Subject: A humanoid that runs our courses

We stage road races and build our own timing and course equipment. We now want a two-legged humanoid robot that runs a measured loop by itself, as a pacer and as an attraction. We plan to build 20 a year.

It should be the size of an adult: at least 1.6 m tall, and able to walk through a door 2,050 mm high and 800 mm wide. Two of our people lift it, so it may weigh 55 kg at most with its battery. It carries no payload and needn't grip anything, but spectators expect arms and hands.

It should run at 10 km/h for 20 minutes on one charge, on asphalt, in dry weather with road dust. Allow for 1,400 N on the ball of one foot at every step. We will also prove each leg with 2,400 N straight along it. It must find its own way, with a clear view ahead and to both sides.

Our chargers and field supplies are 48 V. One person must be able to change the battery at the roadside without tools. We need an emergency stop on the robot and another by radio, both to ISO 13850. Whenever it is switched off, it hangs in a sling from our gantry, so it needn't stand without power.

Our own machine shop will build it, with two fitters for all the assembly. With so few robots there is no money for moulds or casting patterns. Parts and labour together should stay below 70,000 euros a robot.

---

**What one running step asks**

The 1,400 N acts 85 mm ahead of the ankle: 1,400 × 0.085 = 119 N m. In mid-stance the shank leans 24°, so the knee lies 470 × sin 24° = 191 mm ahead of the ankle. If the load passes through the ankle, the knee needs 1,400 × 0.191 = 267 N m.

Swing sets the hip pitch. I assume 1.4 strides a second, a swing of 0.6 rad each way and about 1.7 kg m² for a straight leg. That takes 1.7 × 0.6 × (2π × 1.4)² = 79 N m. With the foot under the body's middle, 73 mm inboard of the roll axis, hip roll needs 102 N m.

**Mass stays near the hip**

A drive on the knee axis is the simplest layout. But the bought insides of a drive that size weigh 2.0 kg. At 400 mm from the hip instead of 152 mm they add 2.0 × (0.40² − 0.152²) = 0.27 kg m², a sixth of the leg's inertia. So the knee drive sits up in the thigh and works the shank through a link.

At the ankle, one 180 N m drive has 1.2 kg of insides and moves only one axis. Two smaller drives in the shank have 1.1 kg together and move both axes through two rods.

**Four drive sizes for twenty axes**

One size throughout would mean 20 × 2.04 = 41 kg of motors, gears and bearings. Four sizes bring that to 21 kg and keep one layout: a frameless motor, two planetary stages, a crossed-roller output bearing, and a driver board under the rear cover.

- Large, 138 mm across, 20:1: 300 N m peak and 95 N m rated, at hip roll, hip pitch and knee.
- Medium, 100 mm, 25:1: 180 N m peak and 52 N m rated, at hip yaw and shoulder pitch.
- Ankle, 68 mm, 36:1: 84 N m peak, 167 N m for a pair.
- Small, 62 mm, 36:1: 53 N m peak and 17 N m rated, at shoulder roll, arm yaw and elbow.

The large drive turns at 6 × 3,000 / 20 = 900° a second, or 15.7 rad/s. Folding the knee from 46° to 120° in 0.15 s takes 8.6 rad/s on average.

**A hip held at both ends**

Each roll drive carries a cradle, which has a ball bearing at its front, 160 mm from the drive's own bearing. The pitch torque then loads the two with 300 / 0.16 = 1,875 N each, instead of tilting one thin bearing. Hip yaw needs little torque: an assumed 420 N of braking at 27 mm is 11 N m. Its 50 × 80 × 13 bearing must take the pitch torque as tilt, and that decides its size.

**A knee link that never reaches dead centre**

Crank and lever are both 44 mm, so the torque passes 1:1. The lever stands 22.5° from the link's line at both ends of the 135° range. There the link carries 300 / (0.044 × sin 22.5°) = 17.8 kN; in mid-stance it is about 7 kN. Pins of 16 mm run in full-complement needles rated at 22 kN static. A lug in the thigh stops the crank 3° past straight, still 19.5° from dead centre.

**An ankle shared by two rods**

Cranks and heel levers are 50 mm, so the ball load pulls each rod with 119 / (2 × 0.05) = 1,190 N. The ankle joint then carries 1,400 + 2 × 1,190 = 3,780 N, more than the proof load. Crank and heel lever stay parallel, so the pair gives its 167 N m at every pitch angle. Roll has 129 N m when the drives do nothing else.

The foot plate is 9 mm thick at the bracket's front edge, where 1,400 N × 38 mm gives about 50 MPa. The sole is a bought running-shoe unit.

**Arms that only swing**

A 3 kg arm with 0.44 kg m² needs about 30 N m to swing 50° each way, within the shoulder pitch's rated torque. Held out straight it weighs on shoulder roll with 3 × 9.81 × 0.33 = 10 N m. Elbow and arm yaw carry less.

Milled arm joints would be stiffer, but the cost aim favours printed PA12 with thin aluminium tubes and rigid dummy hands. Aluminium hubs are bonded in wherever a drive is screwed to a printed piece. Arm yaw has a second bearing, 50 × 66 × 8, so that its small drive passes torque alone.

**Battery, stops and sight**

I estimate 40 A when running. Two parallel strings of cells give 10 Ah and 15 minutes, which is too short. Three give 15 Ah and 15 / 40 h = 22 minutes. The pack slides out forward on two rails after two sprung plungers are drawn.

The stop button and the radio relay lie in series with the contactor's coil. The computers stay on, and only the start button restores drive power.

A spinning lidar stands in the head. All three posts beside it are at the rear, which leaves about 228° open toward the front and sides. A dome lidar hangs over it.

**Shapes for a machine shop without moulds**

- Drive housings, flanges and shafts are turned from 7075.
- Thighs, shanks, hip cradles, hip brackets and foot brackets are milled from 7075, with pocket corners that a cutter can reach.
- The torso's side frames, shelf and bulkhead are laser-cut and bent 5052 sheet.
- Shells, covers and arm joints are powder-printed PA12, which needs no tools for their curved shapes.

Motors, gears, bearings, computers, lidars, cells and connectors are bought. The shaft seals have no stock size and are cut to order.

**Cables that follow the joints**

One cable a limb carries power and CAN from drive to drive, besides a separate one to each hip roll drive. The leg's cable is 9 mm to the knee drive and 5 mm from there on, with an in-line fuse; the arm's is 3.8 mm. Free loops of 260 mm at hip pitch and 280 mm at the shoulder take up the motion, with clips at the leg loop's ends.

**Building and servicing**

Each drive is built on the bench. Pelvis, roll drives and cradles with their yaw drives come first, then the pitch drives and the finished legs. Torso frame, electronics, head, shells and battery follow, and the arms go on last. With the power box's lid off, every limb plug faces the fitter. The back shell comes off over the harness once the antennas are removed.

**Check against the brief**

- Height: met, 1,848 mm against at least 1,600.
- Door: met, 1,848 of 2,050 mm high and about 500 of 800 mm wide with upper arms down and elbows bent. Hands can't hang straight, because the hips are in the way.
- Mass: missed. The estimate is 63 kg, 8 kg over. Arms made rigid below shoulder pitch must save 3.4 kg, six small drives of an estimated 0.57 kg, and medium drives at hip roll (180 N m against the 102 needed) another 2.6 kg, at an estimated 1.8 kg each instead of 3.1. The last 2 kg must come from thinner walls in the milled leg and pelvis pieces; how thin has to be worked out against both foot loads, and it costs milling time.
- No payload; arms and hands: met.
- 10 km/h: to be tested, as is motor heating.
- 20 minutes: to be tested; 22 at the estimated current.
- 1,400 N a step: the leg torques suffice in mid-stance, but with the full load on the ball it may lie only about 27 mm off centre before one ankle drive saturates. Whether the gait keeps it within that has to be worked out. Fatigue is to be tested: the foot bracket is estimated at 180 MPa against a limit of 208.
- 2,400 N proof load: to be tested.
- Dust: to be tested. The drive outputs and knees are sealed, but the torso is open to cooling air. The hips' front ball bearings are open too, and must become sealed ones, 6002-2RS. The knee cranks' needle bearings, in the vented thighs, and the ankles' plain bearings have no seals either, and must get them.
- Finding its way: the view is met; navigation is to be tested.
- 48 V: the pack's nominal voltage fits, but its 13 cells in series need 13 × 4.2 = 54.6 V for a full charge. The buyer must be asked whether the chargers give that.
- Battery change without tools: met, by two plungers drawn by hand and a plug that mates by itself.
- Sling: not shown. The model has no lifting points; the torso must get them, worked out for the robot's weight and the jerk of a fall.
- Stops: missed. A button and a radio receiver are fitted, but ISO 13850 asks for a red button on a yellow ground, and this one is dark grey on white. The button must become red and the plate round it yellow. The rest of the standard is to be tested. There are no brakes, so a stopped robot falls unless the sling holds it. Either stop must first make it slow down and kneel, while a delay relay opens the contactor whatever the computer does. It can still tip over from its knees once the power is gone, so the delay, and how far people must keep from a running or kneeling robot, have to be tested. The model that follows has none of the changes asked for in these checks: those to the stops, the mass, the sling and the open bearings hold up its release, the shoulder's torque limit only the first run.
- 20 a year: no moulds or patterns are needed; fitting time is to be tested.
- Cost: not costed; parts and labour have to be added up against the 70,000 euros before release. Shared drive sizes, printed arms, dummy hands and bought soles serve it.

Other weak spots: the printed shoulder fork is estimated at 40 MPa at full pitch torque, against 42 across its layers, so it is tested before full torque is allowed. Until a stronger fork has passed, the drive must be limited to its rated 52 N m, which gives 40 × 52 / 180 = 12 MPa and still swings the arm. The yaw bearing's tilt rating must be confirmed. Ankle roll has to be narrowed when the toe points far down. The knee link passes the knee shaft by only 0.5 mm at full fold, so their tolerances must be summed, or the fold kept short of 135°.

design.py (build123d, millimetres) builds the pieces and their assembly, and ends with product, the parts list, where each made piece names the folder of its shop programs. Its other words: bodies: what moves as one, the first standing still; joins: how the copies of a body hold; joints: a tree, each at 0 in the pose drawn; flexible: thin and springy; loops: pins that close a linkage; couples: gears, screws, belts and cables; cables: drawn only; order: each copy with the way it comes from, and how far; show: about six seconds of the product at work; yearly: how many are made in a year; spec: the ratings, loads, sizes and flows of such a product; drives: what moves each axis; tools: tool points with their payload; balances: it walks, flies, swims or balances. Part 1 of 6:

FILE: design.py
"""Running humanoid with twenty driven axes. It faces -y; its left is +x. Limb pieces are drawn for the left side."""

import math
from contextlib import contextmanager
from dataclasses import dataclass, replace
from functools import cache

from build123d import *


# Skeleton, from the middle of the pelvis deck's top face
HIP_X, HIP_Y, HIP_Z = 73, -8, -78  # where hip roll and hip yaw cross
LEG_OUT, HIP_DROP = 27, 140  # from there to the leg's plane and to hip pitch
THIGH, SHANK, ANKLE_HEIGHT = 400, 470, 80
SHOULDER_Z, SHOULDER_TILT, SHOULDER_REACH = 375, 15, 113
UPPER_ARM, FOREARM, HAND = 290, 220, 150
ELBOW_AHEAD, FOREARM_BEHIND = 6, 8  # offsets that let the elbow fold

# Ranges of the left limbs from upright standing, and the stride. Each range is the axis's own; the controller must narrow it where a
# neighbour is in the way (ankle roll with the toe far down: shank; hip roll inward: other leg; shoulder: hip and antenna boom)
RANGES = {"hip roll": (-25, 25), "hip yaw": (-35, 35), "hip pitch": (-110, 45), "knee": (0, 135), "ankle pitch": (-30, 55), "ankle roll": (-25, 25),
          "shoulder pitch": (-150, 150), "shoulder roll": (-140, 10), "arm yaw": (-90, 90), "elbow": (-135, 0)}
STRIDE = {"right": {"hip roll": 0, "hip yaw": 2, "hip pitch": -52, "knee": 44, "ankle pitch": 8, "ankle roll": 0,
                    "shoulder pitch": 54, "shoulder roll": 30, "arm yaw": 7, "elbow": -63},
          "left": {"hip roll": -3, "hip yaw": 9, "hip pitch": 17, "knee": 56, "ankle pitch": 30, "ankle roll": 0,
                   "shoulder pitch": -49, "shoulder roll": -13, "arm yaw": 2, "elbow": -87}}
SIDES = {"right": -1, "left": 1}

# Fits, on the diameter
PRESS, BEARING_FIT, FLOAT_FIT, SLIP, PILOT_FIT, GLUE, PRINT_FIT, TUBE_FIT = 0.03, 0.01, 0.02, 0.05, 0.1, 0.05, 0.3, 0.5
NIP, SHIM = 0.03, 0.2  # what a clamped bearing ring stands proud of its seat, on a shim that is picked to its measured width
CLAMP_GAP = 0.3  # under a clamp that has no shim, and bears on its ring alone
LEAD_IN, BREAK = 0.5, 0.3
BOARD, PHASE_ANGLE, SENSOR_ANGLE = 1.6, 120, 82  # laminate; from a drive's socket round to its motor leads, and on to its thermistor's

# Screws to ISO 4762, ISO 7380, ISO 10642 and ISO 7049: pitch, ISO 273 clearance hole, and head (across, high, key).
# Cap screws are class 12.9. Screws in metal go in with medium thread locker; glued seats in the drives take a retaining compound good for 180 C
PITCH = {2: 0.4, 2.5: 0.45, 2.9: 1.1, 3: 0.5, 4: 0.7, 5: 0.8, 6: 1, 8: 1.25, 12: 1, 16: 1}
CLEARANCE = {2: 2.4, 2.5: 2.9, 2.9: 3.2, 3: 3.4, 4: 4.5, 5: 5.5, 6: 6.6, 8: 9}
HEADS = {"Cap": {2: (3.8, 2, 1.5), 2.5: (4.5, 2.5, 2), 3: (5.5, 3, 2.5), 4: (7, 4, 3), 5: (8.5, 5, 4), 6: (10, 6, 5), 8: (13, 8, 6)},
         "Button": {3: (5.7, 1.65, 2), 4: (7.6, 2.2, 2.5), 5: (9.5, 2.75, 3)},
         "Countersunk": {2.5: (5.6, 1.55, 1.5), 3: (6.72, 1.86, 2), 4: (8.96, 2.48, 2.5), 5: (11.2, 3.1, 3), 6: (13.44, 3.72, 4)},
         "Tapping": {2.9: (5.5, 2.4, 2)}}
PILOT_IN_NYLON, PULL_THREAD, WASHER = 2.3, (2.5, 6), (3.2, 7, 0.5)  # PULL_THREAD: across, deep; WASHER: M3 to ISO 7089
CLINCH_NUT, HEAT_INSERT = (8.7, 0.9, 11, 4), (4, 6)  # self-clinching M6: shank across and long, body across and high; heat-set M3: hole, length
BEARINGS = {"6801": (12, 21, 5), "6803": (17, 26, 5), "6002": (15, 32, 9), "605ZZ": (5, 14, 5), "MR105ZZ": (5, 10, 4),  # ball bearings to ISO 15
            "RA5008UU": (50, 66, 8),  # sealed crossed-roller bearing
            "NCF3004": (20, 42, 16), "GE12C": (12, 22, 10)}  # full-complement roller bearing to ISO 15, spherical plain bearing to ISO 12240
PLAIN_BALL, PLAIN_RING = 18, 7  # the GE12C's sphere, and the width of its outer ring

X, Y, Z = Vector(1, 0, 0), Vector(0, 1, 0), Vector(0, 0, 1)
CUT, KEEP = Mode.SUBTRACT, Mode.INTERSECT


def seat(at, out, clock=None):
    """A place whose z points along out and whose x points along clock."""
    return Location(Plane(origin=at, z_dir=out, x_dir=clock))


def heading(place, along=Z):
    return (place * Pos(along)).position - place.position


def polar(radius, angle):
    return radius * math.cos(math.radians(angle)), radius * math.sin(math.radians(angle))


def bolt_circle(count, across, z=0.0, out=Z):
    return [seat((*polar(across / 2, 360 * (k + 0.5) / count), z), out) for k in range(count)]


def at_angles(angles, across, z=0.0):
    return [Pos(*polar(across / 2, a), z) for a in angles]


def round_about(count, across, z, start=0):
    return [seat((*polar(across / 2, a), z), (*polar(1, a), 0)) for a in (start + 360 * k / count for k in range(count))]


@dataclass(frozen=True)
class Bore:
    """A hole that runs from its place toward -z: drill, tap, ream, flat (a counterbore) or sink (a countersink)."""
    place: Location
    kind: str
    d: float
    depth: float
    through: bool = False

    @property
    def core(self):
        return {"tap": round(self.d - PITCH.get(self.d, 0), 1 if self.d > 3 else 2), "ream": round(self.d - (0.2 if self.d < 13 else 0.5), 1)}.get(self.kind, self.d)

    @property
    def drilled(self):
        return self.depth + (0 if self.through else {"tap": 2.5 * PITCH.get(self.d, 0), "ream": 1}.get(self.kind, 0))


@dataclass(frozen=True)
class Screws:
    """Like screws. A seat is where a head bears, grip what it clamps, sunk the depth of its counterbore."""
    head: str
    m: float
    length: float
    grip: float
    seats: list
    sunk: float = 0
    painted: bool = False

    @property
    def name(self):
        return f"{self.head} screw {'' if self.head == 'Tapping' else 'M'}{self.m}x{self.length}" + " painted" * self.painted

    def at(self, place):
        return replace(self, seats=[place * s for s in self.seats])

    def passing(self, below=0.0, deep=None):
        return [Bore(s * Pos(0, 0, -below), "drill", CLEARANCE[self.m], deep or self.grip - below, True) for s in self.seats]

    def clear(self, deep=None):
        across = HEADS[self.head][self.m][0]
        holes = self.passing(-self.sunk, deep)
        if self.sunk:
            holes += [Bore(s * Pos(0, 0, self.sunk), "flat", round(across + 0.6, 1), self.sunk) for s in self.seats]
        if self.head == "Countersunk":
            holes += [Bore(s, "sink", across, across / 2) for s in self.seats]
        return holes

    def tapped(self, through=None):
        depth = through or round(self.length - self.grip + 1.6 * PITCH[self.m] + 0.05, 1)
        kind, d = ("drill", PILOT_IN_NYLON) if self.head == "Tapping" else ("tap", self.m)
        return [Bore(s * Pos(0, 0, -self.grip), kind, d, depth, bool(through)) for s in self.seats]

    def inserts(self):
        return [Bore(s * Pos(0, 0, -self.grip), "flat", HEAT_INSERT[0], HEAT_INSERT[1] + 2) for s in self.seats]


@dataclass(frozen=True)
class Dowels:
    """Like dowels to ISO 2338. Each is pressed in under its seat, and stands proud into the piece that it locates.
    A pull dowel (DIN 7979 D) is hardened, and has a thread by which it is drawn."""
    d: float
    length: float
    proud: float
    seats: list
    kind: str = "Dowel"

    name = property(lambda s: f"{s.kind} {s.d}x{s.length}")

    def at(self, place):
        return replace(self, seats=[place * s for s in self.seats])

    def pressed(self, below=0.0):
        return [Bore(s * Pos(0, 0, -below), "ream", self.d - FLOAT_FIT, self.length - self.proud - below) for s in self.seats]

    def sliding(self, through=None, from_beyond=False):
        return [Bore(s * (Pos(0, 0, through) if from_beyond else Rot(180, 0, 0)), "ream", self.d + FLOAT_FIT, through or self.proud + 0.5, bool(through)) for s in self.seats]


@dataclass(frozen=True)
class Drive:
    """One size of joint drive. z = 0 is its mounting face."""
    name: str
    d: float
    waist: float
    band: float  # full diameter behind the mounting face
    length: float
    plate: float  # the wall that it is screwed to
    mount: tuple  # screws: count, thread, length, circle
    mount_dowel: tuple
    spigot_d: float  # centres it in that wall
    flange_d: float
    flange_bore: float
    pilot: float  # how far the spigot enters the wall, and the flange the driven link
    horn: float  # the driven link's wall
    output: tuple  # screws: count, thread, length, circle
    dowel: tuple  # across, long, circle, kind
    lip: float
    seal: tuple
    roller: tuple  # crossed-roller bearing: bore, outside, width
    gear_d: float
    faces: tuple  # width of the teeth, first and second stage
    ring_teeth: int
    module: float
    stages: tuple
    key_pin: tuple
    stator: tuple  # outside, bore, length
    slots: int
    rotor_seat: float
    bearing: str
    steady: str  # the bearing that centres the encoder tube in the rotor shaft
    sun_shank: float  # a hexagon, across flats
    lid: tuple  # screws: count, thread, circle
    dish: float  # the step in the cover
    board_d: float
    board_screw: float
    cooler: tuple  # the end shield's pedestal under the power stage: from, to, half width
    socket: tuple  # long, wide, high, distance from the axis
    plug: tuple  # head: long, wide, high; how far its contacts enter the socket
    lead: float
    motor: tuple  # N m rated, N m peak, A peak, rpm
    grams: tuple  # stator, magnet ring, ring gear, carrier, sun, crossed-roller bearing

    ratio = property(lambda s: s.stages[0] * s.stages[1])
    ring_pitch = property(lambda s: s.ring_teeth * s.module)
    z_out = property(lambda s: s.plate + RUNNING_GAP + s.pilot)
    z_joint = property(lambda s: -s.lip - REGISTER)
    z_gear = property(lambda s: -s.lip - s.roller[2])
    z_teeth = property(lambda s: s.z_gear - CARRIER_PLATE)
    z_stage = property(lambda s: s.z_teeth - s.faces[1] - GEAR_PLAY - GEAR_WEB)
    z_motor = property(lambda s: s.z_stage - s.faces[0] - GEAR_PLAY - GEAR_WEB)
    z_stator = property(lambda s: s.z_motor - 1)
    z_rotor = property(lambda s: s.z_stator - s.stator[2] / 2)
    z_shield = property(lambda s: s.z_stator - s.stator[2] - 1)
    z_end = property(lambda s: s.z_shield - SHIELD_WEB)
    z_code = property(lambda s: s.z_board + ENCODER_CHIP + ENCODER_GAP)
    z_board = property(lambda s: s.z_end - BOARD_LEDGE)
    board_at = property(lambda s: seat((0, 0, s.z_board), -Z, polar(1, PHASE_ANGLE)))
    socket_at = property(lambda s: seat((s.socket[3], 0, s.z_board - BOARD), -Z, Y))

    def mount_screws(self):
        count, m, length, circle = self.mount
        sunk = m + 0.3
        return Screws("Cap", m, length, self.plate - sunk - self.z_joint, bolt_circle(count, circle, self.plate - sunk), sunk)

    def mount_dowels(self):
        return Dowels(*self.mount_dowel, 3, at_angles((0, 180), self.mount[3]))

    def ring_screws(self):
        step = 360 / self.mount[0]
        return Screws("Countersunk", self.lid[1], 8, -self.z_joint, at_angles((step, -step, 180 + step, 180 - step), self.mount[3]))

    def output_screws(self, thicker=0.0):
        count, m, length, circle = self.output
        head = "Button" if m == 4 else "Cap"
        high = HEADS[head][m][1] + 0.3
        sunk = high if self.horn - high > UNDER_HEAD else 0
        z = self.z_out + self.horn - sunk
        return Screws(head, m, length, z - self.z_joint, bolt_circle(count, circle, z), sunk + thicker)

    def output_dowels(self):
        d, length, circle, kind = self.dowel
        return Dowels(d, length, length - HUB_DOWEL + self.z_joint - self.z_out, at_angles((0, 180), circle, self.z_out), kind)

    def flange_screws(self):
        grip, angle = 5, 720 / self.output[0]
        return Screws("Cap", self.lid[1], 10, grip, at_angles((angle, angle + 180), self.output[3], self.z_joint + grip), self.z_out - self.z_joint - grip)

    def lid_screws(self):
        count, m, circle = self.lid
        z = self.z_end - SHIELD_FLANGE - COVER_FOOT
        return Screws("Cap", m, 10, SHIELD_FLANGE + COVER_FOOT, bolt_circle(count, circle, z, -Z))

    def board_screws(self):
        return Screws("Cap", self.board_screw, 6, BOARD, bolt_circle(3, self.board_d - 3 * self.board_screw, self.z_board - BOARD, -Z))

    def shim(self, race):
        """Bore, outside and thickness of the shim on the output bearing's inner or outer ring."""
        return (self.roller[0] + PILOT_FIT, self.seal[0], SHIM) if race == "inner" else (self.seal[1], self.roller[1] - PILOT_FIT, SHIM)

    def key_pins(self):
        return round_about(4, self.waist, self.z_stage)

    def phase_spots(self, middle=PHASE_ANGLE):
        radius = self.board_d / 2 - 1.5 * self.board_screw - 0.25
        return [polar(radius, middle + k * math.degrees((self.lead + 3) / radius)) for k in (-1, 0, 1)]

    def sensor_spot(self, angle=PHASE_ANGLE + SENSOR_ANGLE):
        """Where the lead of the winding's thermistor reaches the board."""
        return polar(self.board_d / 2 - 3, angle)

    def poles(self):
        """The socket's two power pins on the driver board: x, y, hole."""
        pins = [self.board_at.inverse() * self.socket_at * Pos(s * self.socket[0] / 4, 0, 0) for s in (1, -1)]
        return [(p.position.X, p.position.Y, round(self.socket[0] / 6, 1)) for p in pins]


RUNNING_GAP, SHIELD_WEB, SHIELD_FLANGE, BOARD_LEDGE, COVER_WALL, COVER_FOOT, REAR_RIM = 1, 2, 1.5, 4.5, 1.5, 4, 8
REGISTER, HUB_DOWEL, UNDER_HEAD, CARRIER_PLATE, GEAR_WEB, GEAR_PLAY, ROTOR_WEB = 1, 3.5, 3, 3, 2, 0.5, 3
ENCODER_TUBE, TUBE_WALL, AIR_GAP, GEAR_EFFICIENCY = 5, 0.4, 0.4, 0.95
# Nonius code discs of 16 (output) and 32 (rotor) pole pairs lie side by side in one plane, each under its own reader.
# With poles 1.5 wide, a track's field is gone within 2 mm: neither reader sees the other disc
CODE_DISCS = {"Output": (18.4, 5.84), "Rotor": (34, 13.48)}  # outside, radius of the reader
CODE_T, CODE_CUP, CODE_WELL, ENCODER_CHIP, ENCODER_GAP, BOARD_EYE = 1.5, 2.7, 35, 0.9, 0.4, 2.25
CODE_HUBS = {"Output": (0.7, 1.9), "Rotor": (1.2, 6)}  # wall, and from the tracks to the inner ring that the hub butts on, which sets the reading gap
WAVE_WASHER, GAP_PAD = (0.8, 1.4), (0.8, 1)  # fitted and free height of each
WAVE_STRIP = {"6801": 0.3, "6803": 0.35}
SEAL_SQUEEZE = (0.4, 0.1)  # a side, at the lip and in the seat
LARGE = Drive("Large", d=138, waist=130, band=16, length=96, plate=10, mount=(8, 5, 16, 128), mount_dowel=(4, 12), spigot_d=116, flange_d=80, flange_bore=52,
              pilot=2, horn=10, output=(8, 6, 30, 64), dowel=(6, 28, 64, "Dowel"), lip=3, seal=(104, 112, 4), roller=(100, 116, 8), gear_d=122, faces=(6, 12),
              ring_teeth=144, module=0.8, stages=(5, 4), key_pin=(4, 5), stator=(125, 92, 26), slots=24, rotor_seat=84, bearing="6803", steady="605ZZ", sun_shank=12,
              lid=(6, 3, 131.5), dish=1, board_d=121, board_screw=2.5, cooler=(26, 43, 33), socket=(22, 12, 23, 46), plug=(38, 22, 14, 14), lead=3,
              motor=(5, 15.8, 120, 3000), grams=(690, 187, 316, 641, 42, 160))
MEDIUM = Drive("Medium", d=100, waist=93, band=14, length=75, plate=8, mount=(8, 4, 14, 89), mount_dowel=(4, 12), spigot_d=76, flange_d=56, flange_bore=28,
               pilot=2, horn=10, output=(8, 5, 25, 40), dowel=(4, 24, 40, "Dowel"), lip=2, seal=(64, 72, 3), roller=(50, 80, 13), gear_d=83, faces=(4, 12),
               ring_teeth=96, module=0.8, stages=(5, 5), key_pin=(4, 6), stator=(88, 62, 20), slots=18, rotor_seat=54, bearing="6801", steady="MR105ZZ", sun_shank=8,
               lid=(4, 3, 94), dish=0, board_d=84, board_screw=2.5, cooler=(20, 31, 19), socket=(18, 10, 12, 31), plug=(26, 22, 12, 10), lead=2.4,
               motor=(2.2, 7.6, 70, 3600), grams=(300, 89, 170, 352, 11, 270))
ANKLE = Drive("Ankle", d=68, waist=64, band=11, length=68, plate=6, mount=(6, 3, 10, 61), mount_dowel=(3, 10), spigot_d=52, flange_d=34, flange_bore=12,
              pilot=1.5, horn=6.5, output=(6, 5, 25, 23), dowel=(4, 20, 23, "Pull dowel"), lip=1.5, seal=(40, 47, 2.5), roller=(30, 55, 10), gear_d=55.5, faces=(3, 10),
              ring_teeth=100, module=0.5, stages=(6, 6), key_pin=(3, 5), stator=(58, 38, 18), slots=12, rotor_seat=32, bearing="6801", steady="MR105ZZ", sun_shank=8,
              lid=(4, 2.5, 63), dish=0, board_d=54, board_screw=2, cooler=(), socket=(12, 8, 9.5, 20), plug=(16, 12, 8, 7), lead=1.8,
              motor=(0.8, 2.45, 30, 4800), grams=(170, 34, 85, 119, 4, 120))
SMALL = Drive("Small", d=62, waist=58, band=11, length=59, plate=6, mount=(6, 3, 10, 54), mount_dowel=(3, 10), spigot_d=46, flange_d=34, flange_bore=12,
              pilot=1.5, horn=6.5, output=(6, 4, 20, 24), dowel=(4, 20, 28, "Pull dowel"), lip=1.5, seal=(38, 43, 2.5), roller=(35, 46, 5), gear_d=49.5, faces=(3, 9),
              ring_teeth=110, module=0.4, stages=(6, 6), key_pin=(3, 5), stator=(52, 34, 14), slots=12, rotor_seat=28, bearing="6801", steady="MR105ZZ", sun_shank=8,
              lid=(4, 2.5, 57), dish=0, board_d=48, board_screw=2, cooler=(), socket=(10, 7, 8.5, 18.5), plug=(14, 11, 6, 6.5), lead=1.5,
              motor=(0.5, 1.55, 20, 4800), grams=(110, 21, 71, 83, 3, 24))
DRIVES = (LARGE, MEDIUM, ANKLE, SMALL)

# Pelvis
DECK_HALF, DECK_FRONT, DECK_BACK, DECK_T, SKIRT = 106, -91, 92, 8, 22
CRADLE_HALF, CRADLE_FRONT, CRADLE_BACK, YAW_FACE, TRUNNION_T = 54, -58, 62, -44, 10
ROLL_FACE = HIP_Y + CRADLE_BACK + LARGE.z_out
APRON_HALF, APRON_T, APRON_DEPTH = 102, 13, 117
PITCH_FACE = 43  # from the leg's plane
BRACKET_HALF, BRACKET_THICKER = 32, 5  # as wide as can yaw past the rear plate, and as deep as the drum under it allows
SADDLE_FROM, SADDLE_R, SADDLE_RISE = 28, 74, 3.5  # the gussets that wrap the drum
TRUNNION_PIN, HIP_CAP_D, HIP_CAP_T = (15, 22), 50, 2.5
END_FLOAT = 0.3  # the roll drive's bearing locates the cradle; the trunnion's outer ring may slide so far each way

# Thigh
HIP_R, DRIVE_R, KNEE_R, KNEE_DRIVE = 74, 76, 30, 152
THIGH_OUT, THIGH_IN, BOX_HALF, CHEEK, THIGH_WALL, THIGH_EDGE = 84, 54, 34, 20, 3.5, 5
KNEE_FACE = CHEEK + LARGE.plate
THIGH_LOWER = [(0, -KNEE_DRIVE, DRIVE_R), (18, -312, 80), (0, -THIGH, KNEE_R), (123, -340, -101.5)]  # circles that its edge runs round
THIGH_FRONT = [(0, 90), (0, -445), (BOX_HALF, -445), (BOX_HALF, -335, 120), (THIGH_OUT, -185, 260), (THIGH_OUT, 90)]
THIGH_LATTICE = [[(-66, -194, 6.2), (-59, -272), (-18, -228)], [(-8, -228), (-51, -274), (22, -274)], [(0, -231), (28, -273), (59, -203)],
                 [(-59, -279), (-53, -334), (-8, -279)], [(-2, -279), (-48, -335), (16, -335), (27, -279)], [(-48, -340), (-30, -378), (17, -368), (16, -340)]]
THIGH_GUSSET = [(69, -34), (69, -116), (24, -75)]
THIGH_WINDOWS = [[(60, -50), (78, -50), (78, -92)], [(59, -62), (59, -116), (78, -108)], [(40, -132), (77, -120), (62, -166)],
                 [(38, -150), (38, -206), (70, -196)], [(37, -216), (63, -210), (37, -282)]]
HIP_SLOT = [(64, -2), (76, -2), (76, -40), (64, -40)]
BOX_WINDOWS = [[(-24, -226), (-46, -258), (-22, -292), (0, -256)], [(-20, -300), (-40, -340), (0, -340)]]
BOX_VENTS, VENT_RADII, VENT_WIDTH = [(0, -118), (0, -186)], (9, 16, 23, 30, 37), 3.2
BOX_SKIN, BOX_RIB, BOX_RIB_ANGLE, STUB_BOSS_R = 2.5, 5, 27, 20  # ribs run from the crank's second bearing to the rim
MOUTH_Z, ARCH_Z, ARCH_R = -334, -318, 16
FOLD_RELIEF = (32.5, 69)  # floor and radius of the recess that takes the outer ankle crank when the knee is folded
KNEE_OVERRUN, KNEE_STOP = 3, (25, 34)  # past straight, well before the linkage's dead centre, this stretch of the crank's flank meets a lug
CRANK, CRANK_ANGLE, LEVER_EYE = 44, 22.5, 13
CRANK_HUB_R, CRANK_LUG = LARGE.flange_d / 2 + 2, [(CRANK, 0, LEVER_EYE), (CRANK - 2, 27, 8)]
LINK_T, LINK_EYE, LINK_HALF, LINK_PIN, KEEPER = 12, 16, (10, 5.6), (16, 30), 10.5  # KEEPER: from a pin to the screw whose washer holds it in
NEEDLES = {"Needle bearing": (16, 22, 12), "Crank bearing": (25, 32, 12)}  # drawn cups to ISO 3245
STUB_RING = (20, 25, 12.5)
CLEVIS = LINK_T / 2 + 0.5
CRANK_TOP = LARGE.z_out + 2 + LINK_PIN[1]
STUB_FOOT = CRANK_TOP + 1
KNEE_CAP_D, KNEE_CAP_T, KNEE_BOSS_R, KNEE_COLLAR_R = 46, 4.5, 24.5, 13
KNEE_HALF = CHEEK + BEARINGS["NCF3004"][2]
# The knee's bearings are packed with grease for life: an O-ring closes each side of the link's eyes, an O-ring and a lip seal each main bearing
LINK_SEAL, CAP_SEAL, GLAND, KNEE_SEAL = (22, 1.5), (38, 1.5), (2, 1.2), (2 * KNEE_COLLAR_R, 38, 1.8)  # bore and cord; GLAND: wide, deep
THIGH_CAP_R, THIGH_CAP_RISE, THIGH_CAP_POSTS = 69, 8, 112

# Shank and foot
SHANK_HALF, SHANK_R, ANKLE_R, ANKLE_BOSS_R, FORK_HALF, FORK_GAP, FORK_ARCH, SHANK_EDGE = 17, 40, 19, 36.5, 30, 20, 48, 3
ANKLE_DRIVES = {"outer": (1, 95), "inner": (-1, 170)}  # side of the output, distance below the knee
ANKLE_FACE, CALF = 28, 9  # the drives lie CALF behind the line from knee to ankle
ANKLE_CRANK, HEEL_HALF, HEEL_R, LUG, LUG_R, LUG_BLEND = 50, 28, 6.8, (23, 33), 16, 13
HEEL_BLEND, HEEL_SCREW_Y, HEEL_EDGE = 4.2, 65, 6  # a screw behind each heel post takes its rod's pull
BALL_BORE, BALL_D, BALL_NECK, BALL_WIDTH, EYE_D, EYE_T, EYE_REACH, EYE_THREAD, ROD_D, ROD_WALL = 8, 20, 11.2, 21, 27, 8.5, 22, 16, 12, 3
BALL_TOP = ANKLE_FACE + ANKLE.z_out + ANKLE.horn + BALL_WIDTH / 2
BALL_HEEL = HEEL_HALF + BALL_WIDTH / 2
JAM_NUT, CROSS_BAR, JOURNAL_DEPTH = (13, 4), 18, 12
SOLE_TOP, FOOT_PLATE_T, FOOT_BASE_T, TOE_START, TOE_R, ROCKER_R, OUTSOLE_T = -44, 5, 7, -50, 280, 165, 3
FOOT_RIB, FOOT_TOP_R, FOOT_SUNK = 14, 360, 4  # the rib along the forefoot, the sweep beside it, and how deep the plate lies in the midsole
SOLE_GROOVE = (9, 3, 1.5)  # below the top, wide, deep
HEEL_CREASE, TOE_CAP = (95, -230, 170), 36  # the circle that a second groove follows down the heel; width of the outsole's lip up the toe
SOLE_ROWS = [(112, 14), (108, 42), (96, 70), (72, 88), (35, 86), (0, 82), (-45, 96), (-85, 106), (-125, 96), (-155, 70), (-170, 42), (-175, 14)]  # y, width
FOOT_PLATE_EDGE = [(0, 96), (22, 88), (33, 62), (32, 20), (32, -10), (40, -50), (44, -85), (39, -122), (25, -153), (0, -167)]

# Torso
TORSO_HALF, TORSO_DEEP, TORSO_TOP, WAIST_SEAM, ARMPIT, SIDE_T, SIDE_HALF, SHELL = 110, 95, 448, 122, 316, 3, 84, 2.5
TORSO_ROWS = [(WAIST_SEAM + 1, 95, 74, 97, 74, 97), (285, 95, 52, 113, 62, 106), (ARMPIT, 95, 53, 112.5, 62, 106), (380, 93, 66, 111, 62, 104),
              (412, 85, 60, 99, 60, 95), (434, 73, 56, 84, 56, 82), (444, 63, 54, 72, 54, 71), (TORSO_TOP, 56, 52, 62, 52, 62)]  # z, corner depth, breast half width and depth, back half width and depth
SIDE_EDGE = [(SIDE_HALF, 0), (SIDE_HALF, ARMPIT + 8), (82, 380), (73, 412), (60, 434), (50, 436.5)]  # y, z
TOP_PLATE_T, FLANGE, BEND_R = 4, 22, 3
TOP_PLATE_Z = TORSO_TOP - SHELL - TOP_PLATE_T
POST, POST_Z = (8, 12), (8, 308)
POST_X, POST_Y = TORSO_HALF - SIDE_T - POST[0] / 2, SIDE_HALF - POST[1] / 2
CHEST_WINDOWS = [[(84, 380), (70, 360), (90, 342)], [(95, 334), (64, 350), (57, 294), (98, 314)], [(99, 300), (58, 281), (62, 243), (99, 278)],
                 [(99, 266), (66, 232), (98, 203)], [(97, 194), (71, 210), (83, 160), (96, 178)]]
BACK_WINDOWS = [[(66, 400), (80, 392), (96, 326), (66, 336)], [(67, 326), (99, 314), (67, 282)], [(99, 302), (68, 270), (99, 226)], [(70, 254), (99, 212), (73, 176)]]
BACK_OPENING = [(76, WAIST_SEAM), (76, 146, 4), (56, 166, 4), (56, 430, 4)]  # open downward, so that the shell comes off over the harness
MESHES = {"Lower": (136, 278, 68, 47, 9, 4), "Upper": (300, 378, 44, 61, 9, 6.5)}  # z from, z to, half widths, pitch, hole
MESH_T, MESH_LAP, PANEL_T, TRAY_T = 1, 4, 1, 3
PANEL_WINDOW, BAY_WINDOW, ARM_GROMMET = (-4, 262, 76, 28), (18, 84, 76, 24), (56, 338)  # y, z, long, high
BULKHEAD_Y, BULKHEAD_HALF, SHELF_Z = 52, 58, 123
FAN, FAN_Z = (60, 15), (178, 250)
PACK_HALF, PACK_Z, PACK_BACK, PACK_WALL, FACE_T, RAIL_X, RAIL_WIDTH = 96, (8, 120), 76, 2.5, 4, 60, 12
CELL, CELLS, CELL_PITCH, MODULE_AT = (21, 70), (7, 6), (22, 24.5), (-10, -14.5, 21)  # 21700 cells, with air lanes between their rows
PACK_PLUG, PACK_POLES, PLUG_FLOAT, PLUG_FUNNEL, PLUG_MOUNT_T = (40, 16), (24, 5), 3, 2.5, 4
PLUG_FLANGE, PLUG_KEEPER = (68, 28, 2), (98, 40, 2)  # the plug's flange floats between the case's back and the keeper
CELL_HOLDER, MODULE_RAIL, MODULE_PAD = 8, 3, (8, 4)  # the module's two holders slide in rails, and pads on the face press them on their stops
BUFFER, BUFFER_X = (16, SIDE_HALF - PACK_BACK + 0.8), 70  # they press the pack against its locks
LOCK_AT, HANDLE_Z, HANDLE_HALF, DISPLAY, CHARGE_PORT = (-58, 62), 62, 86, (-32, 108, 60, 16), (24, 26, 24)  # CHARGE_PORT: x, z, across
BOX_BACK, POWER_BOARD, POWER_BOARD_Y, POWER_Z, STOP_Z, START_X = 138, (192, 104), 96, 58, 104, -22
LOWER_OUTLETS, UPPER_OUTLETS, BUTTON_OUTLET = 28, 78, -4  # on the power board
LIMB_OUTLETS = {"leg": (LARGE, 13, LOWER_OUTLETS), "hip roll": (MEDIUM, 37, LOWER_OUTLETS), "arm": (MEDIUM, 70, UPPER_OUTLETS)}  # the drive whose plug it takes, x, z
OUTLETS = {"converter": -48, "stop receiver": -34, "motion computer": -27, "contactor in": -16, "perception computer": 6, "fans": 15, "coil": 21.5, "contactor out": 32, "brake resistor": 48}
ANTENNA, ANTENNA_AT, BOOM_T = (84, 36, 30), (146, 138, 424), 5

# Head, from the top plate
HEAD_Y, NECK_D, NECK_H, NECK_CIRCLE, NECK_HOLE, SHELF_D, SHELF_T = 4, 82, 60, 60, 25, 124, 4
NECK_FLANGE, NECK_FLANGE_T = 108, 6
LIDAR, LIDAR_EARS, MAST_H, MAST_D, MAST_R, MAST_ANGLES = (76, 36, 94, 33), 106, 118, 8, 55, (28, 90, 152)
CROWN_T, RING_D, RING_H, CAP_D, CAP_H, DOME_D, DOME_BOX = 3, 126, 14, 135, 35, 44, (65, 38)

# Arm
SHOULDER_RING = (108, 18)
BARREL_HALF = 37.5
FORK_INNER = BARREL_HALF + RUNNING_GAP
FORK_OUTER = FORK_INNER + SMALL.pilot + SMALL.horn
PIVOT_T, PIVOT_KEY = 3.5, (30, 20)  # the disc on which a barrel's open end turns
SHOULDER_R, SHOULDER_FACE_R, ELBOW_R = 44, 38, 35
SHOULDER_ROWS = [(-94, 86, 86, 2), (-80, 82, 78, 2), (-60, 82, 72, 2.3), (-36, 91, 72, 4.5), (-12, 92, 70, 5)]  # along the pitch axis: deep, high, fullness
YOKE_ROWS = [(-22, 60, 73, 3), (-42, 60, 73, 2.6), (-56, 64, 70, 2.1), (-69, 72, 72, 2)]
ELBOW_ROWS = [(14, 73, 54, 3.5, 7), (34, 72, 54, 3, 9), (46, 67, 61, 2.3, 7), (54, 65, 65, 2, ELBOW_AHEAD)]  # z, wide, deep, fullness, y
ELBOW_FORK, FORE_TOP = [(0, 0, ELBOW_R), (-5, -38, 14), (21, -38, 14)], -58
COLLAR_D, COLLAR_TOP, ARM_YAW_FACE = 76, -69, -116
UPPER_TUBE, FORE_TUBE, SPIGOT, BONDED_SPIGOT = (65, 1.2), (50, 1), 14, 32
# Arm yaw, from its drive's mounting face. A second, larger bearing in the collar takes the arm's bending; the drive turns the collar by a shaft
YAW_BEARING, YAW_SHOULDERS = "RA5008UU", (54, 61)  # across what clamps the inner ring, and the outer one
FITTING_LAP, FITTING_FLANGE, FITTING_FIT, RETAINER_T, JOURNAL_FLANGE, YAW_SHAFT = 26, 2, 0.25, 3, 2, (36, 13)
YAW_LOW = FITTING_LAP + FITTING_FLANGE + RUNNING_GAP + RETAINER_T
YAW_HIGH = YAW_LOW + BEARINGS[YAW_BEARING][2]
COLLAR_FLOOR, COLLAR_FLOOR_T, COLLAR_HUB_R, COLLAR_SPIGOT = YAW_HIGH + 5.5, 6.5, 30, (23.5, 26, 19)  # the spigot is bonded into the yoke on both faces: radii, length
COLLAR_DECK = COLLAR_FLOOR + COLLAR_FLOOR_T
# No drive is screwed to nylon: aluminium hubs, keyed by their scallops, are bonded into the printed links with epoxy
HUB_R, FORK_HUB_R, HUB_HEAD, SCALLOP_R, BOND_LINE = 33.6, 22, 1.5, 3.2, 0.1
CUFF = (58, 7)
PALM_ROWS = [(0, 54, 54, 2, 0), (-12, 50, 54, 2, 0), (-35, 48, 70, 2.3, -2), (-58, 40, 81, 2.8, -1), (-72, 29, 82, 3.4, -1), (-83, 15, 72, 3.4, -1)]
FINGERS = [(-30, 9.5, (33, 25, 21)), (-10, 9.2, (36, 26, 22)), (10, 9, (33, 25, 21)), (29, 8, (27, 20, 18))]  # y, radius, bones
FINGER_CURL, KNUCKLE, HAND_TURN = (4, 34, 62), (16, -76), -12
THUMB = [(-4, -16, -30, 16), (-26, -30, -65, 12.5), (-30, -34, -98, 10.5), (-24, -32, -122, 9)]

# Cables, their grommets (bore, hole, wall) and their screwed, cushioned clips (long, wall, tab)
LEG_CABLE, ROLL_CABLE, SHANK_CABLE, ARM_CABLE, PACK_LEAD, CLIP = 9, 7, 5, 3.8, 7, (10, 2, 1.6)
HIP_LOOP, SHOULDER_LOOP, FUSE_LENGTH = 260, 280, 36  # the free length that hangs across each of these joints
FEEDS = {"converter": 4.5, "stop receiver": 3, "motion computer": 5, "perception computer": 5, "fans": 2.5, "coil": 2.5,
         "contactor in": PACK_LEAD, "contactor out": PACK_LEAD, "brake resistor": 5}
COMB_Y, COMB_T = POWER_BOARD_Y + BOARD + MEDIUM.socket[2] + MEDIUM.plug[2] / 2, 2.5
GROMMETS = {"Wall": (5, 10, SIDE_T), "Collar": (5, 10, COLLAR_FLOOR_T), "Shelf": (4, 7, SHELF_T), "Crown": (4, 7, CROWN_T), "Outlet": (ROLL_CABLE, 12, SHELL), "Trunk": (LEG_CABLE, 13, SHELL)}
OUTLET_NECK = 1.5  # what a grommet is squeezed by in the slot that leads to its hole


# Where the drives sit: the case in the frame of the link that carries it, the output in the frame of the link that it turns
def flip(place, side):
    """The place for the left side (1) or its counterpart on the right (-1)."""
    at, out, clock = (Vector(side * v.X, v.Y, v.Z) for v in (place.position, heading(place), heading(place, X)))
    return seat(at, out, clock)


def side_x(z):
    return TORSO_HALF - max(z - ARMPIT, 0) * math.tan(math.radians(SHOULDER_TILT))


LEVER = Vector(0, *polar(CRANK, 90 + CRANK_ANGLE))
SHOULDER_OUT = Vector(math.cos(math.radians(SHOULDER_TILT)), 0, math.sin(math.radians(SHOULDER_TILT)))
SHOULDER_SEAT = seat((side_x(SHOULDER_Z), 0, SHOULDER_Z), SHOULDER_OUT, Y.cross(SHOULDER_OUT))
ROLL_CASE, ROLL_HORN = seat((HIP_X, ROLL_FACE, HIP_Z), -Y, -X), seat((0, ROLL_FACE - HIP_Y, 0), -Y, Z)
YAW_CASE, YAW_HORN = seat((0, 0, YAW_FACE), -Z, -Y), seat((0, 0, YAW_FACE), -Z, X)
PITCH_CASE, PITCH_HORN = seat((LEG_OUT + PITCH_FACE, 0, -HIP_DROP), X, Y), seat((PITCH_FACE, 0, 0), X, Z)
KNEE_CASE = seat((KNEE_FACE, 0, -KNEE_DRIVE), -X, Y + Z)
ANKLE_CASES = {name: seat((out * ANKLE_FACE, CALF, -down), X * out, -Y) for name, (out, down) in ANKLE_DRIVES.items()}
SWING_CASE, SWING_HORN = SHOULDER_SEAT * Pos(0, 0, -SIDE_T), seat((-SHOULDER_REACH - SIDE_T, 0, 0), X, Z)
LIFT_CASE = seat((0, BARREL_HALF - SMALL.plate, 0), Y, Z)
TWIST_CASE = seat((0, 0, ARM_YAW_FACE), Z, Y)
ELBOW_CASE = seat((SMALL.plate - BARREL_HALF, 0, 0), -X, Y)
LIFT_PIVOT, ELBOW_PIVOT = seat((0, -BARREL_HALF, 0), -Y, X), seat((BARREL_HALF, 0, 0), X, Z)
ELBOW_AT = Pos(0, -ELBOW_AHEAD, -UPPER_ARM)
THIGH_SLOPE = Vector(THIGH_FRONT[4][0] - THIGH_FRONT[3][0], 0, THIGH_FRONT[4][1] - THIGH_FRONT[3][1]).normalized()
THIGH_CLIP = seat(Vector(BOX_HALF, -17.5, THIGH_FRONT[3][1]) + THIGH_SLOPE * 57.5, Y.cross(THIGH_SLOPE), -THIGH_SLOPE)
SHANK_CLIP = seat((ANKLE_FACE + ANKLE.plate, CALF - ANKLE_BOSS_R - 1, -ANKLE_DRIVES["outer"][1] - 8), X, -Z)
TRUNK_CLIP = seat((-CHEEK, DRIVE_R + 3, -KNEE_DRIVE), Y, X)
# One clip beyond each end of the hip pitch drive's plug takes the pull of the moving loops
COVER_CLIPS = {end: seat((34.5, end * 41.5, -LARGE.length), -Z, X * end - Y) for end in (1, -1)}
STUB_SEAT, LEVER_SEAT = KNEE_CASE * seat((0, 0, STUB_FOOT + 0.5), -Z), seat(LEVER - X * SHANK_HALF, -X, -LEVER)
CRANK_SEAT = seat((CRANK, 0, CRANK_TOP), Z, Y)
ANKLE_SEATS = [seat((s * FORK_HALF, 0, 0), X * s) for s in (1, -1)] + [seat((0, s * LUG[1], 0), Y * s) for s in (1, -1)]
JOURNAL = FORK_HALF - FORK_GAP + 0.5 + JOURNAL_DEPTH

# Screws of the links, each set in the frame of its link
DECK_REAR = Screws("Button", 5, 12, DECK_T - 3, [Pos(x, ROLL_FACE - LARGE.plate / 2, -3) for x in (-80, -38, -22, 22, 38, 80)], 3)
DECK_APRON = Screws("Button", 5, 12, DECK_T - 3, [Pos(x, DECK_FRONT + APRON_T / 2, -3) for x in (-80, -28, 28, 80)], 3)
REAR_DOWELS = Dowels(4, 12, 6, [Pos(x, ROLL_FACE - LARGE.plate / 2, -DECK_T) for x in (-68, 68)])
APRON_DOWELS = Dowels(4, 12, 6, [Pos(x, DECK_FRONT + APRON_T / 2, -DECK_T) for x in (-68, 68)])
TRUNNION_DOWELS = Dowels(3, 10, 5, [seat((x, CRADLE_FRONT, YAW_FACE - 4.5), -Y) for x in (-17, 17)])
TRUNNION_SCREWS = Screws("Cap", 5, 12, TRUNNION_T - 5.3, [seat((x, CRADLE_FRONT - TRUNNION_T + 5.3, YAW_FACE), -Y) for x in (-37, -26, 26, 37)], 5.3)
HIP_CAP_SCREWS = Screws("Button", 3, 8, HIP_CAP_T, bolt_circle(4, HIP_CAP_D - 9, HIP_CAP_T))
BOX_BOSSES = [(y, z - KNEE_DRIVE) for y, z in (polar(70, a) for a in (0, 90, 171))] + [(-62, -240), (35, -268)]
BOX_DOWEL_SPOTS = [(y, z - KNEE_DRIVE) for y, z in (polar(71.5, a) for a in (56, 135))]
BOX_DOWELS = Dowels(4, 12, 5, [seat((0, y, z), -X) for y, z in BOX_DOWEL_SPOTS])
BOX_SCREWS = Screws("Cap", 4, 16, 8, [seat((-8, y, z), -X) for y, z in BOX_BOSSES], BOX_HALF - 8)
HIP_FLOOR = PITCH_FACE + LARGE.z_out + LARGE.horn
THIGH_CAP_SCREWS = Screws("Cap", 3, 8, 3, bolt_circle(3, THIGH_CAP_POSTS, 3), 26)
THIGH_CAP_AT = seat((HIP_FLOOR, 0, 0), X, Z)
KNEE_SCREW = Screws("Countersunk", 6, 16, KNEE_CAP_T, [Pos(0, 0, KNEE_CAP_T)])
CRANK_SCREWS = replace(LARGE.output_screws(), seats=[s for s in LARGE.output_screws().seats if s.position.Y > -20])  # the pin takes the place of two
KEEPER_SCREW = Screws("Button", 3, 5, WASHER[2], [Pos(KEEPER, 0, WASHER[2])])
JOURNAL_SCREW = Screws("Countersunk", 5, 30, JOURNAL + 1.5, [Pos(0, 0, 1.5)])
BALL_SCREW = Screws("Cap", BALL_BORE, 30, BALL_WIDTH, [Pos(0, 0, BALL_WIDTH / 2)])
FOOT_BASE = SOLE_TOP + FOOT_PLATE_T
FOOT_SCREWS = Screws("Button", 4, 12, FOOT_BASE_T, [Pos(x, y, FOOT_BASE + FOOT_BASE_T) for y in (-16, 16, HEEL_SCREW_Y) for x in (-23, 23)])
SIDE_FEET = Screws("Button", 5, 10, SIDE_T, [Pos(TORSO_HALF - 15, y, SIDE_T) for y in (-55, 0, 45)])
SIDE_POSTS = Screws("Countersunk", 3, 10, SIDE_T, [seat((TORSO_HALF, s * POST_Y, z), X) for s in (1, -1) for z in (24, 220)])
PANEL_SCREWS = Screws("Button", 3, 10, SIDE_T + PANEL_T, [seat((TORSO_HALF + PANEL_T, s * POST_Y, z), X) for s in (1, -1) for z in (160, 282)])
SHELF_SCREWS = Screws("Button", 3, 8, SIDE_T + PANEL_T, [seat((TORSO_HALF + PANEL_T, y, SHELF_Z + 14), X) for y in (-45, 0, 45)])
PANEL_TOP_SCREW = Screws("Button", 3, 6, PANEL_T, [seat((TORSO_HALF + PANEL_T, 0, ARMPIT - 10), X)])
TOP_SCREWS = Screws("Countersunk", 3, 8, TOP_PLATE_T, [Pos(side_x(TOP_PLATE_Z) - 15, y, TORSO_TOP - SHELL) for y in (-24, 0, 24)])
ROOF_SCREWS = Screws("Button", 3, 6, SHELL, [Pos(x, y, TORSO_TOP) for y in (-44, 44) for x in (-60, 60)])
STRIP_SCREWS = Screws("Cap", 3, 12, 7, [seat((POST_X, -SIDE_HALF - 7, z), -Y) for z in (38, 86)], 4)
FAN_PANEL_SCREWS = Screws("Button", 3, 8, TRAY_T, [seat((s * POST_X, -SIDE_HALF - TRAY_T, z), -Y) for s in (1, -1) for z in (146, 296)])
CHEST_SCREWS = Screws("Cap", 3, 10, 6, [seat((x, -SIDE_HALF - TRAY_T - 6, 132), -Y) for x in (-79, 79)], 6)
BREAST_SCREW = Screws("Cap", 3, 10, 6, [seat((0, -SIDE_HALF - TRAY_T - 6, 289), -Y)], 21)
CHEST_EAR_SCREW = Screws("Tapping", 2.9, 9.5, SIDE_T, [seat((side_x(410), -62, 410), SHOULDER_OUT, Y)])
BACK_SCREWS = Screws("Cap", 3, 10, 5, [seat((s * POST_X, SIDE_HALF + 5, 146), Y) for s in (1, -1)], 9)
POWER_BOX_SCREWS = Screws("Cap", 3, 10, 5, [seat((s * POST_X, SIDE_HALF + 5, z), Y) for s in (1, -1) for z in (38, 86)])
LID_SCREWS = Screws("Button", 3, 8, SHELL, [seat((s * POST_X, BOX_BACK, z), Y) for s in (1, -1) for z in (8, WAIST_SEAM - 7)])
POWER_BOARD_AT = seat((0, POWER_BOARD_Y, POWER_Z), Y, -X)
POWER_BOARD_SCREWS = Screws("Tapping", 2.9, 9.5, BOARD, [seat((s * (POWER_BOARD[0] / 2 - 5), t * (POWER_BOARD[1] / 2 - 5), BOARD), Z) for s in (1, 0, -1) for t in (1, -1)])
GUARD_SCREWS = Screws("Tapping", 2.9, 9.5, 3, [seat((x, BOX_BACK + 3, 68), Y) for x in (-70, 70)])
SHELF_TOP = SHELF_Z + TRAY_T
BULKHEAD_FEET = Screws("Button", 3, 6, TRAY_T, [Pos(x, BULKHEAD_Y - 12, SHELF_TOP + TRAY_T) for x in (-48, 48)])
BULKHEAD_HEAD = Screws("Countersunk", 3, 8, TOP_PLATE_T, [Pos(x, BULKHEAD_Y - 12, TORSO_TOP - SHELL) for x in (-32, 32)])
FAN_SCREWS = Screws("Cap", 3, 20, FAN[1], [Pos(s * 25, s * 25, FAN[1]) for s in (1, -1)])
FAN_SEATS = [seat((0, -SIDE_HALF, z), Y, X) for z in FAN_Z]
RAIL_SCREWS = Screws("Cap", 3, 10, 4, [Pos(0, y, 4) for y in (-60, 40)], PACK_Z[0] - 4)
PACK_FRONT = FACE_T - TORSO_DEEP - 1
FACE_SCREWS = Screws("Tapping", 2.9, 9.5, 2, [seat((x, PACK_FRONT - 2, z), -Y) for z, row in ((PACK_Z[0] + 7, (-88, 88)), (PACK_Z[1] - 7, (-88, 10, 88))) for x in row], FACE_T - 2)
HANDLE_SCREWS = Screws("Tapping", 2.9, 9.5, FACE_T - 1.5, [seat((s * (HANDLE_HALF - 8), PACK_FRONT - 1.5, HANDLE_Z), Y) for s in (1, -1)], 1.5)
KEEPER_Y = PACK_BACK + PLUG_FLANGE[2] + PRINT_FIT
PLUG_SCREWS = Screws("Tapping", 2.9, 9.5, PLUG_KEEPER[2], [seat((s * (PLUG_KEEPER[0] / 2 - 6), KEEPER_Y + PLUG_KEEPER[2], POWER_Z + z), Y) for s in (1, -1) for z in (-10, 10)])
BOOM_Z = ANTENNA_AT[2] - BOOM_T
BOOM_SCREWS = Screws("Button", 4, 10, BOOM_T, [Pos(x, 94, ANTENNA_AT[2]) for x in (-35, 35)])
ANTENNA_SCREWS = Screws("Button", 4, 10, BOOM_T, [seat((x, 0, -BOOM_T), -Z) for x in (-25, 25)])
NECK_SCREWS = Screws("Button", 4, 8, 4, bolt_circle(4, NECK_CIRCLE, 4))
NECK_AT = Pos(0, HEAD_Y, TORSO_TOP - SHELL)
HEAD_SHELF = NECK_H + SHELF_T
NECK_FLANGE_SCREWS = Screws("Cap", 6, 10, NECK_FLANGE_T, at_angles((0, 180), (NECK_D + NECK_FLANGE) / 2, NECK_FLANGE_T))
LIDAR_SCREWS = Screws("Cap", 3, 10, 6, bolt_circle(3, LIDAR_EARS, 6))
MAST_SPOTS = [polar(MAST_R, a) for a in MAST_ANGLES]
MAST_FEET = Screws("Button", 4, 10, SHELF_T, [seat((*p, NECK_H), -Z) for p in MAST_SPOTS])

MAST_HEADS = Screws("Button", 4, 10, CROWN_T, [Pos(*p, CROWN_T) for p in MAST_SPOTS])
DOME_SCREWS = Screws("Button", 3, 8, CROWN_T, bolt_circle(4, 72, 0, -Z))
CAP_SCREWS = Screws("Cap", 3, 8, 5, bolt_circle(3, 107, CROWN_T + 5), RING_H + CAP_H - 5)
SHOULDER_SCREWS = Screws("Cap", MEDIUM.mount[1], 12, SIDE_T - MEDIUM.z_joint, bolt_circle(MEDIUM.mount[0], MEDIUM.mount[3], SIDE_T))
PIVOT_SCREW = Screws("Countersunk", 5, 12, SMALL.horn, [Pos(0, 0, FORK_OUTER - BARREL_HALF)])
COLLAR_SCREWS = Screws("Button", 3, 10, COLLAR_FLOOR_T - 2, bolt_circle(6, 38, COLLAR_FLOOR + 2, -Z), 2)
RETAINER_SCREWS = Screws("Cap", 2.5, 8, RETAINER_T + CLAMP_GAP, bolt_circle(12, 70.6, YAW_LOW - RETAINER_T, -Z))
YAW_JOURNAL_SCREWS = Screws("Cap", 3, 20, BEARINGS[YAW_BEARING][2] + JOURNAL_FLANGE + REGISTER + CLAMP_GAP, bolt_circle(12, 43, YAW_HIGH + JOURNAL_FLANGE))
YAW_MOUNT_SCREWS = replace(SMALL.mount_screws(), sunk=YAW_LOW - SMALL.mount_screws().seats[0].position.Z)
YAW_SHAFT_TOP = COLLAR_FLOOR - RUNNING_GAP
YAW_SHAFT_SCREWS = SMALL.output_screws(YAW_SHAFT_TOP - SMALL.z_out - SMALL.horn)
YAW_DOWELS = Dowels(4, 12, 6, at_angles((60, 120, 240, 300), 29, YAW_SHAFT_TOP))
FITTING_SCREWS = Screws("Button", 4, 8, UPPER_TUBE[1], [place for z in (9, 18) for place in round_about(6, UPPER_TUBE[0], z)], painted=True)
ELBOW_SCREWS = Screws("Tapping", 2.9, 9.5, UPPER_TUBE[1], round_about(3, UPPER_TUBE[0], ELBOW_ROWS[-1][0] + SPIGOT / 2, 90))
FORE_TOP_SCREWS = Screws("Tapping", 2.9, 9.5, FORE_TUBE[1], round_about(6, FORE_TUBE[0], FORE_TOP - SPIGOT / 2))
WRIST_SCREWS = Screws("Tapping", 2.9, 9.5, FORE_TUBE[1], round_about(6, FORE_TUBE[0], SPIGOT / 2))

# Bought electronics that are screwed on: place, then long, wide and high
EAR_T, BASE_RELIEF = 5, 1
UNITS = {"Perception computer": (seat((0, BULKHEAD_Y + TRAY_T, 298), Y, Z), (2 * (BOOM_Z - 298), 108, 50)),
         "Motion computer": (seat((0, BULKHEAD_Y, 240), -Y, Z), (84, 104, 36)),
         "Converter": (seat((-66, -14, SHELF_TOP), Z, Y), (74, 46, 24)),
         "Contactor": (seat((66, -14, SHELF_TOP), Z, Y), (44, 38, 46)),
         "Brake resistor": (seat((TORSO_HALF - SIDE_T, -2, 230), -X, Y), (66, 28, 26)),
         "Inertial unit": (seat((0, -20, SHELF_TOP), Z, X), (36, 32, 18)),
         "Stop receiver": (seat((-TORSO_HALF - PANEL_T, -2, 230), -X, Y), (96, 22, 16))}


def ear_screws(name):
    long, wide, _ = UNITS[name][1]
    if name == "Perception computer":
        return Screws("Cap", 3, 8, EAR_T, [Pos(s * (long / 2 - 16), t * (wide / 2 - 4), EAR_T) for s in (1, -1) for t in (1, -1)])
    return Screws("Cap", 3, 10 if name == "Stop receiver" else 8, EAR_T + PANEL_T * (name == "Stop receiver"), [Pos(s * (long / 2 + 5), 0, EAR_T) for s in (1, -1)])


def clip_screw(d, *clips):
    """The screw through the tab of each clip for that cable."""
    return Screws("Button", 3, 8 if d == LEG_CABLE else 6, CLIP[2], [place * Pos(0, d / 2 + 5, CLIP[2]) for place in clips])


# Sketches and features
def disc(radius, u=0.0, v=0.0):
    with BuildSketch() as sketch:
        with Locations((u, v)):
            Circle(radius)
    return sketch.sketch


def hexagon(across_flats):
    with BuildSketch() as sketch:
        RegularPolygon(across_flats / 2, 6, major_radius=False)
    return sketch.sketch


def outline(corners, radius=0.0):
    """A polygon; a corner's third number, or else radius, rounds it."""
    points = [c[:2] for c in corners]
    clockwise = sum(a[0] * b[1] - b[0] * a[1] for a, b in zip(points, points[1:] + points[:1])) < 0
    with BuildSketch() as sketch:
        Polygon(*(points[::-1] if clockwise else points), align=None)
        for corner in corners:
            if r := corner[2] if len(corner) > 2 else radius:
                fillet(sketch.vertices().sort_by_distance((*corner[:2], 0))[0], r)
    return sketch.sketch


def oblong(u0, u1, v0, v1, radius=0.0):
    return outline([(u0, v0), (u1, v0), (u1, v1), (u0, v1)], radius)


def window(u, v, long, high, radius=0.0):
    return oblong(u - long / 2, u + long / 2, v - high / 2, v + high / 2, radius)


def mirrored(corners):
    return [(-c[0], *c[1:]) for c in reversed(corners)]


def belt(circles, inset=0.0):
    """The outline that runs anticlockwise round circles (u, v, radius); a negative radius is a hollow."""
    wheels, runs = [(Vector(u, v), r - inset) for u, v, r in circles], []
    for (a, ra), (b, rb) in zip(wheels, wheels[1:] + wheels[:1]):
        out = (b - a).normalized().rotate(Axis.Z, -math.degrees(math.acos((ra - rb) / (b - a).length)))
        runs.append((a + out * ra, b + out * rb))
    with BuildSketch() as sketch:
        with BuildLine():
            for (a, b), (c, _) in zip(runs, runs[1:] + runs[:1]):
                Line(a, b)
                TangentArc(b, c, tangent=b - a)
        make_face()
    return sketch.sketch


def blended(shape, radius):
    """The sketch with each sharp corner rounded."""
    with BuildSketch() as sketch:
        add(shape)
        sharp = []
        for corner in sketch.vertices():
            ways = [e % t for e in sketch.edges() for t in (0, 1) if (e @ t - Vector(corner)).length < 1e-4]
            if abs(ways[0].dot(ways[1])) < 0.999:
                sharp.append(corner)
        fillet(sharp, radius)
    return sketch.sketch


def arc_slots(u, v, radii, width, count, web, start=0):
    with BuildSketch() as sketch:
        for r in radii:
            gap = math.degrees((web + width) / r)
            for k in range(count):
                with BuildLine(mode=Mode.PRIVATE):
                    arc = CenterArc((u, v), r, start + 360 * k / count + gap / 2, 360 / count - gap)
                SlotArc(arc, width)
    return sketch.sketch


def oval(z, wide, deep, fullness, y=0.0, x=0.0):
    """A level section; fullness 2 is an ellipse, 5 nearly square."""
    bulge = lambda v: math.copysign(abs(v) ** (2 / fullness), v)
    points = [Vector(x + wide / 2 * bulge(c), y + deep / 2 * bulge(s), z) for c, s in (polar(1, 15 * k + 7.5) for k in range(24))]
    return Face(Wire([Edge.make_spline(points, periodic=True, parameters=list(range(25)))]))


def pad(axis, start, end, sketches, mode=Mode.ADD):
    """Extrudes along "x" (sketch in y, z), "y" (in x, z), "z", or the z of a place."""
    plane = {"x": Plane.YZ, "y": Plane.XZ, "z": Plane.XY}[axis] if isinstance(axis, str) else Plane(axis)
    low, high = sorted((-start, -end) if isinstance(axis, str) and axis == "y" else (start, end))
    faces = [plane.offset(low) * f for s in (sketches if isinstance(sketches, list) else [sketches]) for f in s.faces()]
    return extrude(faces, high - low, dir=plane.z_dir, mode=mode)


def spin(corners, mode=Mode.ADD, at=Location()):
    """Revolves a profile of (radius, z) about the z of a place; a corner's third number is its chamfer."""
    points = []
    for before, corner, after in zip(corners[-1:] + corners[:-1], corners, corners[1:] + corners[:1]):
        here = Vector(corner[0], 0, corner[1])
        points += [here + (Vector(n[0], 0, n[1]) - here).normalized() * corner[2] for n in (before, after)] if len(corner) > 2 else [here]
    return revolve(at * Face(Wire.make_polygon(points)), Axis(at.position, heading(at)), mode=mode)


def ring(bore, outside, z0, z1, edge=BREAK):
    return spin([(bore / 2, z0, edge), (outside / 2, z0, edge), (outside / 2, z1, edge), (bore / 2, z1, edge)])


def drill(piece, holes=(), side=1):
    """Cuts the holes, mirrors the piece for the right side, and keeps blank and hole table with it for the shop."""
    if side < 0:
        mirror(piece.part, Plane.YZ, mode=Mode.REPLACE)
        holes = [replace(h, place=flip(h.place, side)) for h in holes]
    blank, cutters = piece.part, {}
    for h in holes:
        r, core = h.d / 2, h.core / 2
        if h.kind == "sink":
            wall = [(r, 0), (0, -r)]
        elif h.through or h.kind == "flat":
            wall = [(r, -h.depth - 0.3 * h.through), (0, -h.depth - 0.3 * h.through)]
        else:
            wall = [(r, -h.depth), (core, -h.depth)] * (core < r) + [(core, -h.drilled), (0, -h.drilled - core / math.tan(math.radians(59)))]
        cutters.setdefault(h.kind, []).append(spin([(0, 0.3), (r, 0.3), *wall], Mode.PRIVATE, h.place))
    for kind in cutters.values():
        add(kind, mode=CUT)
    part = piece.part
    part.blank, part.holes = blank, list(holes)
    return part
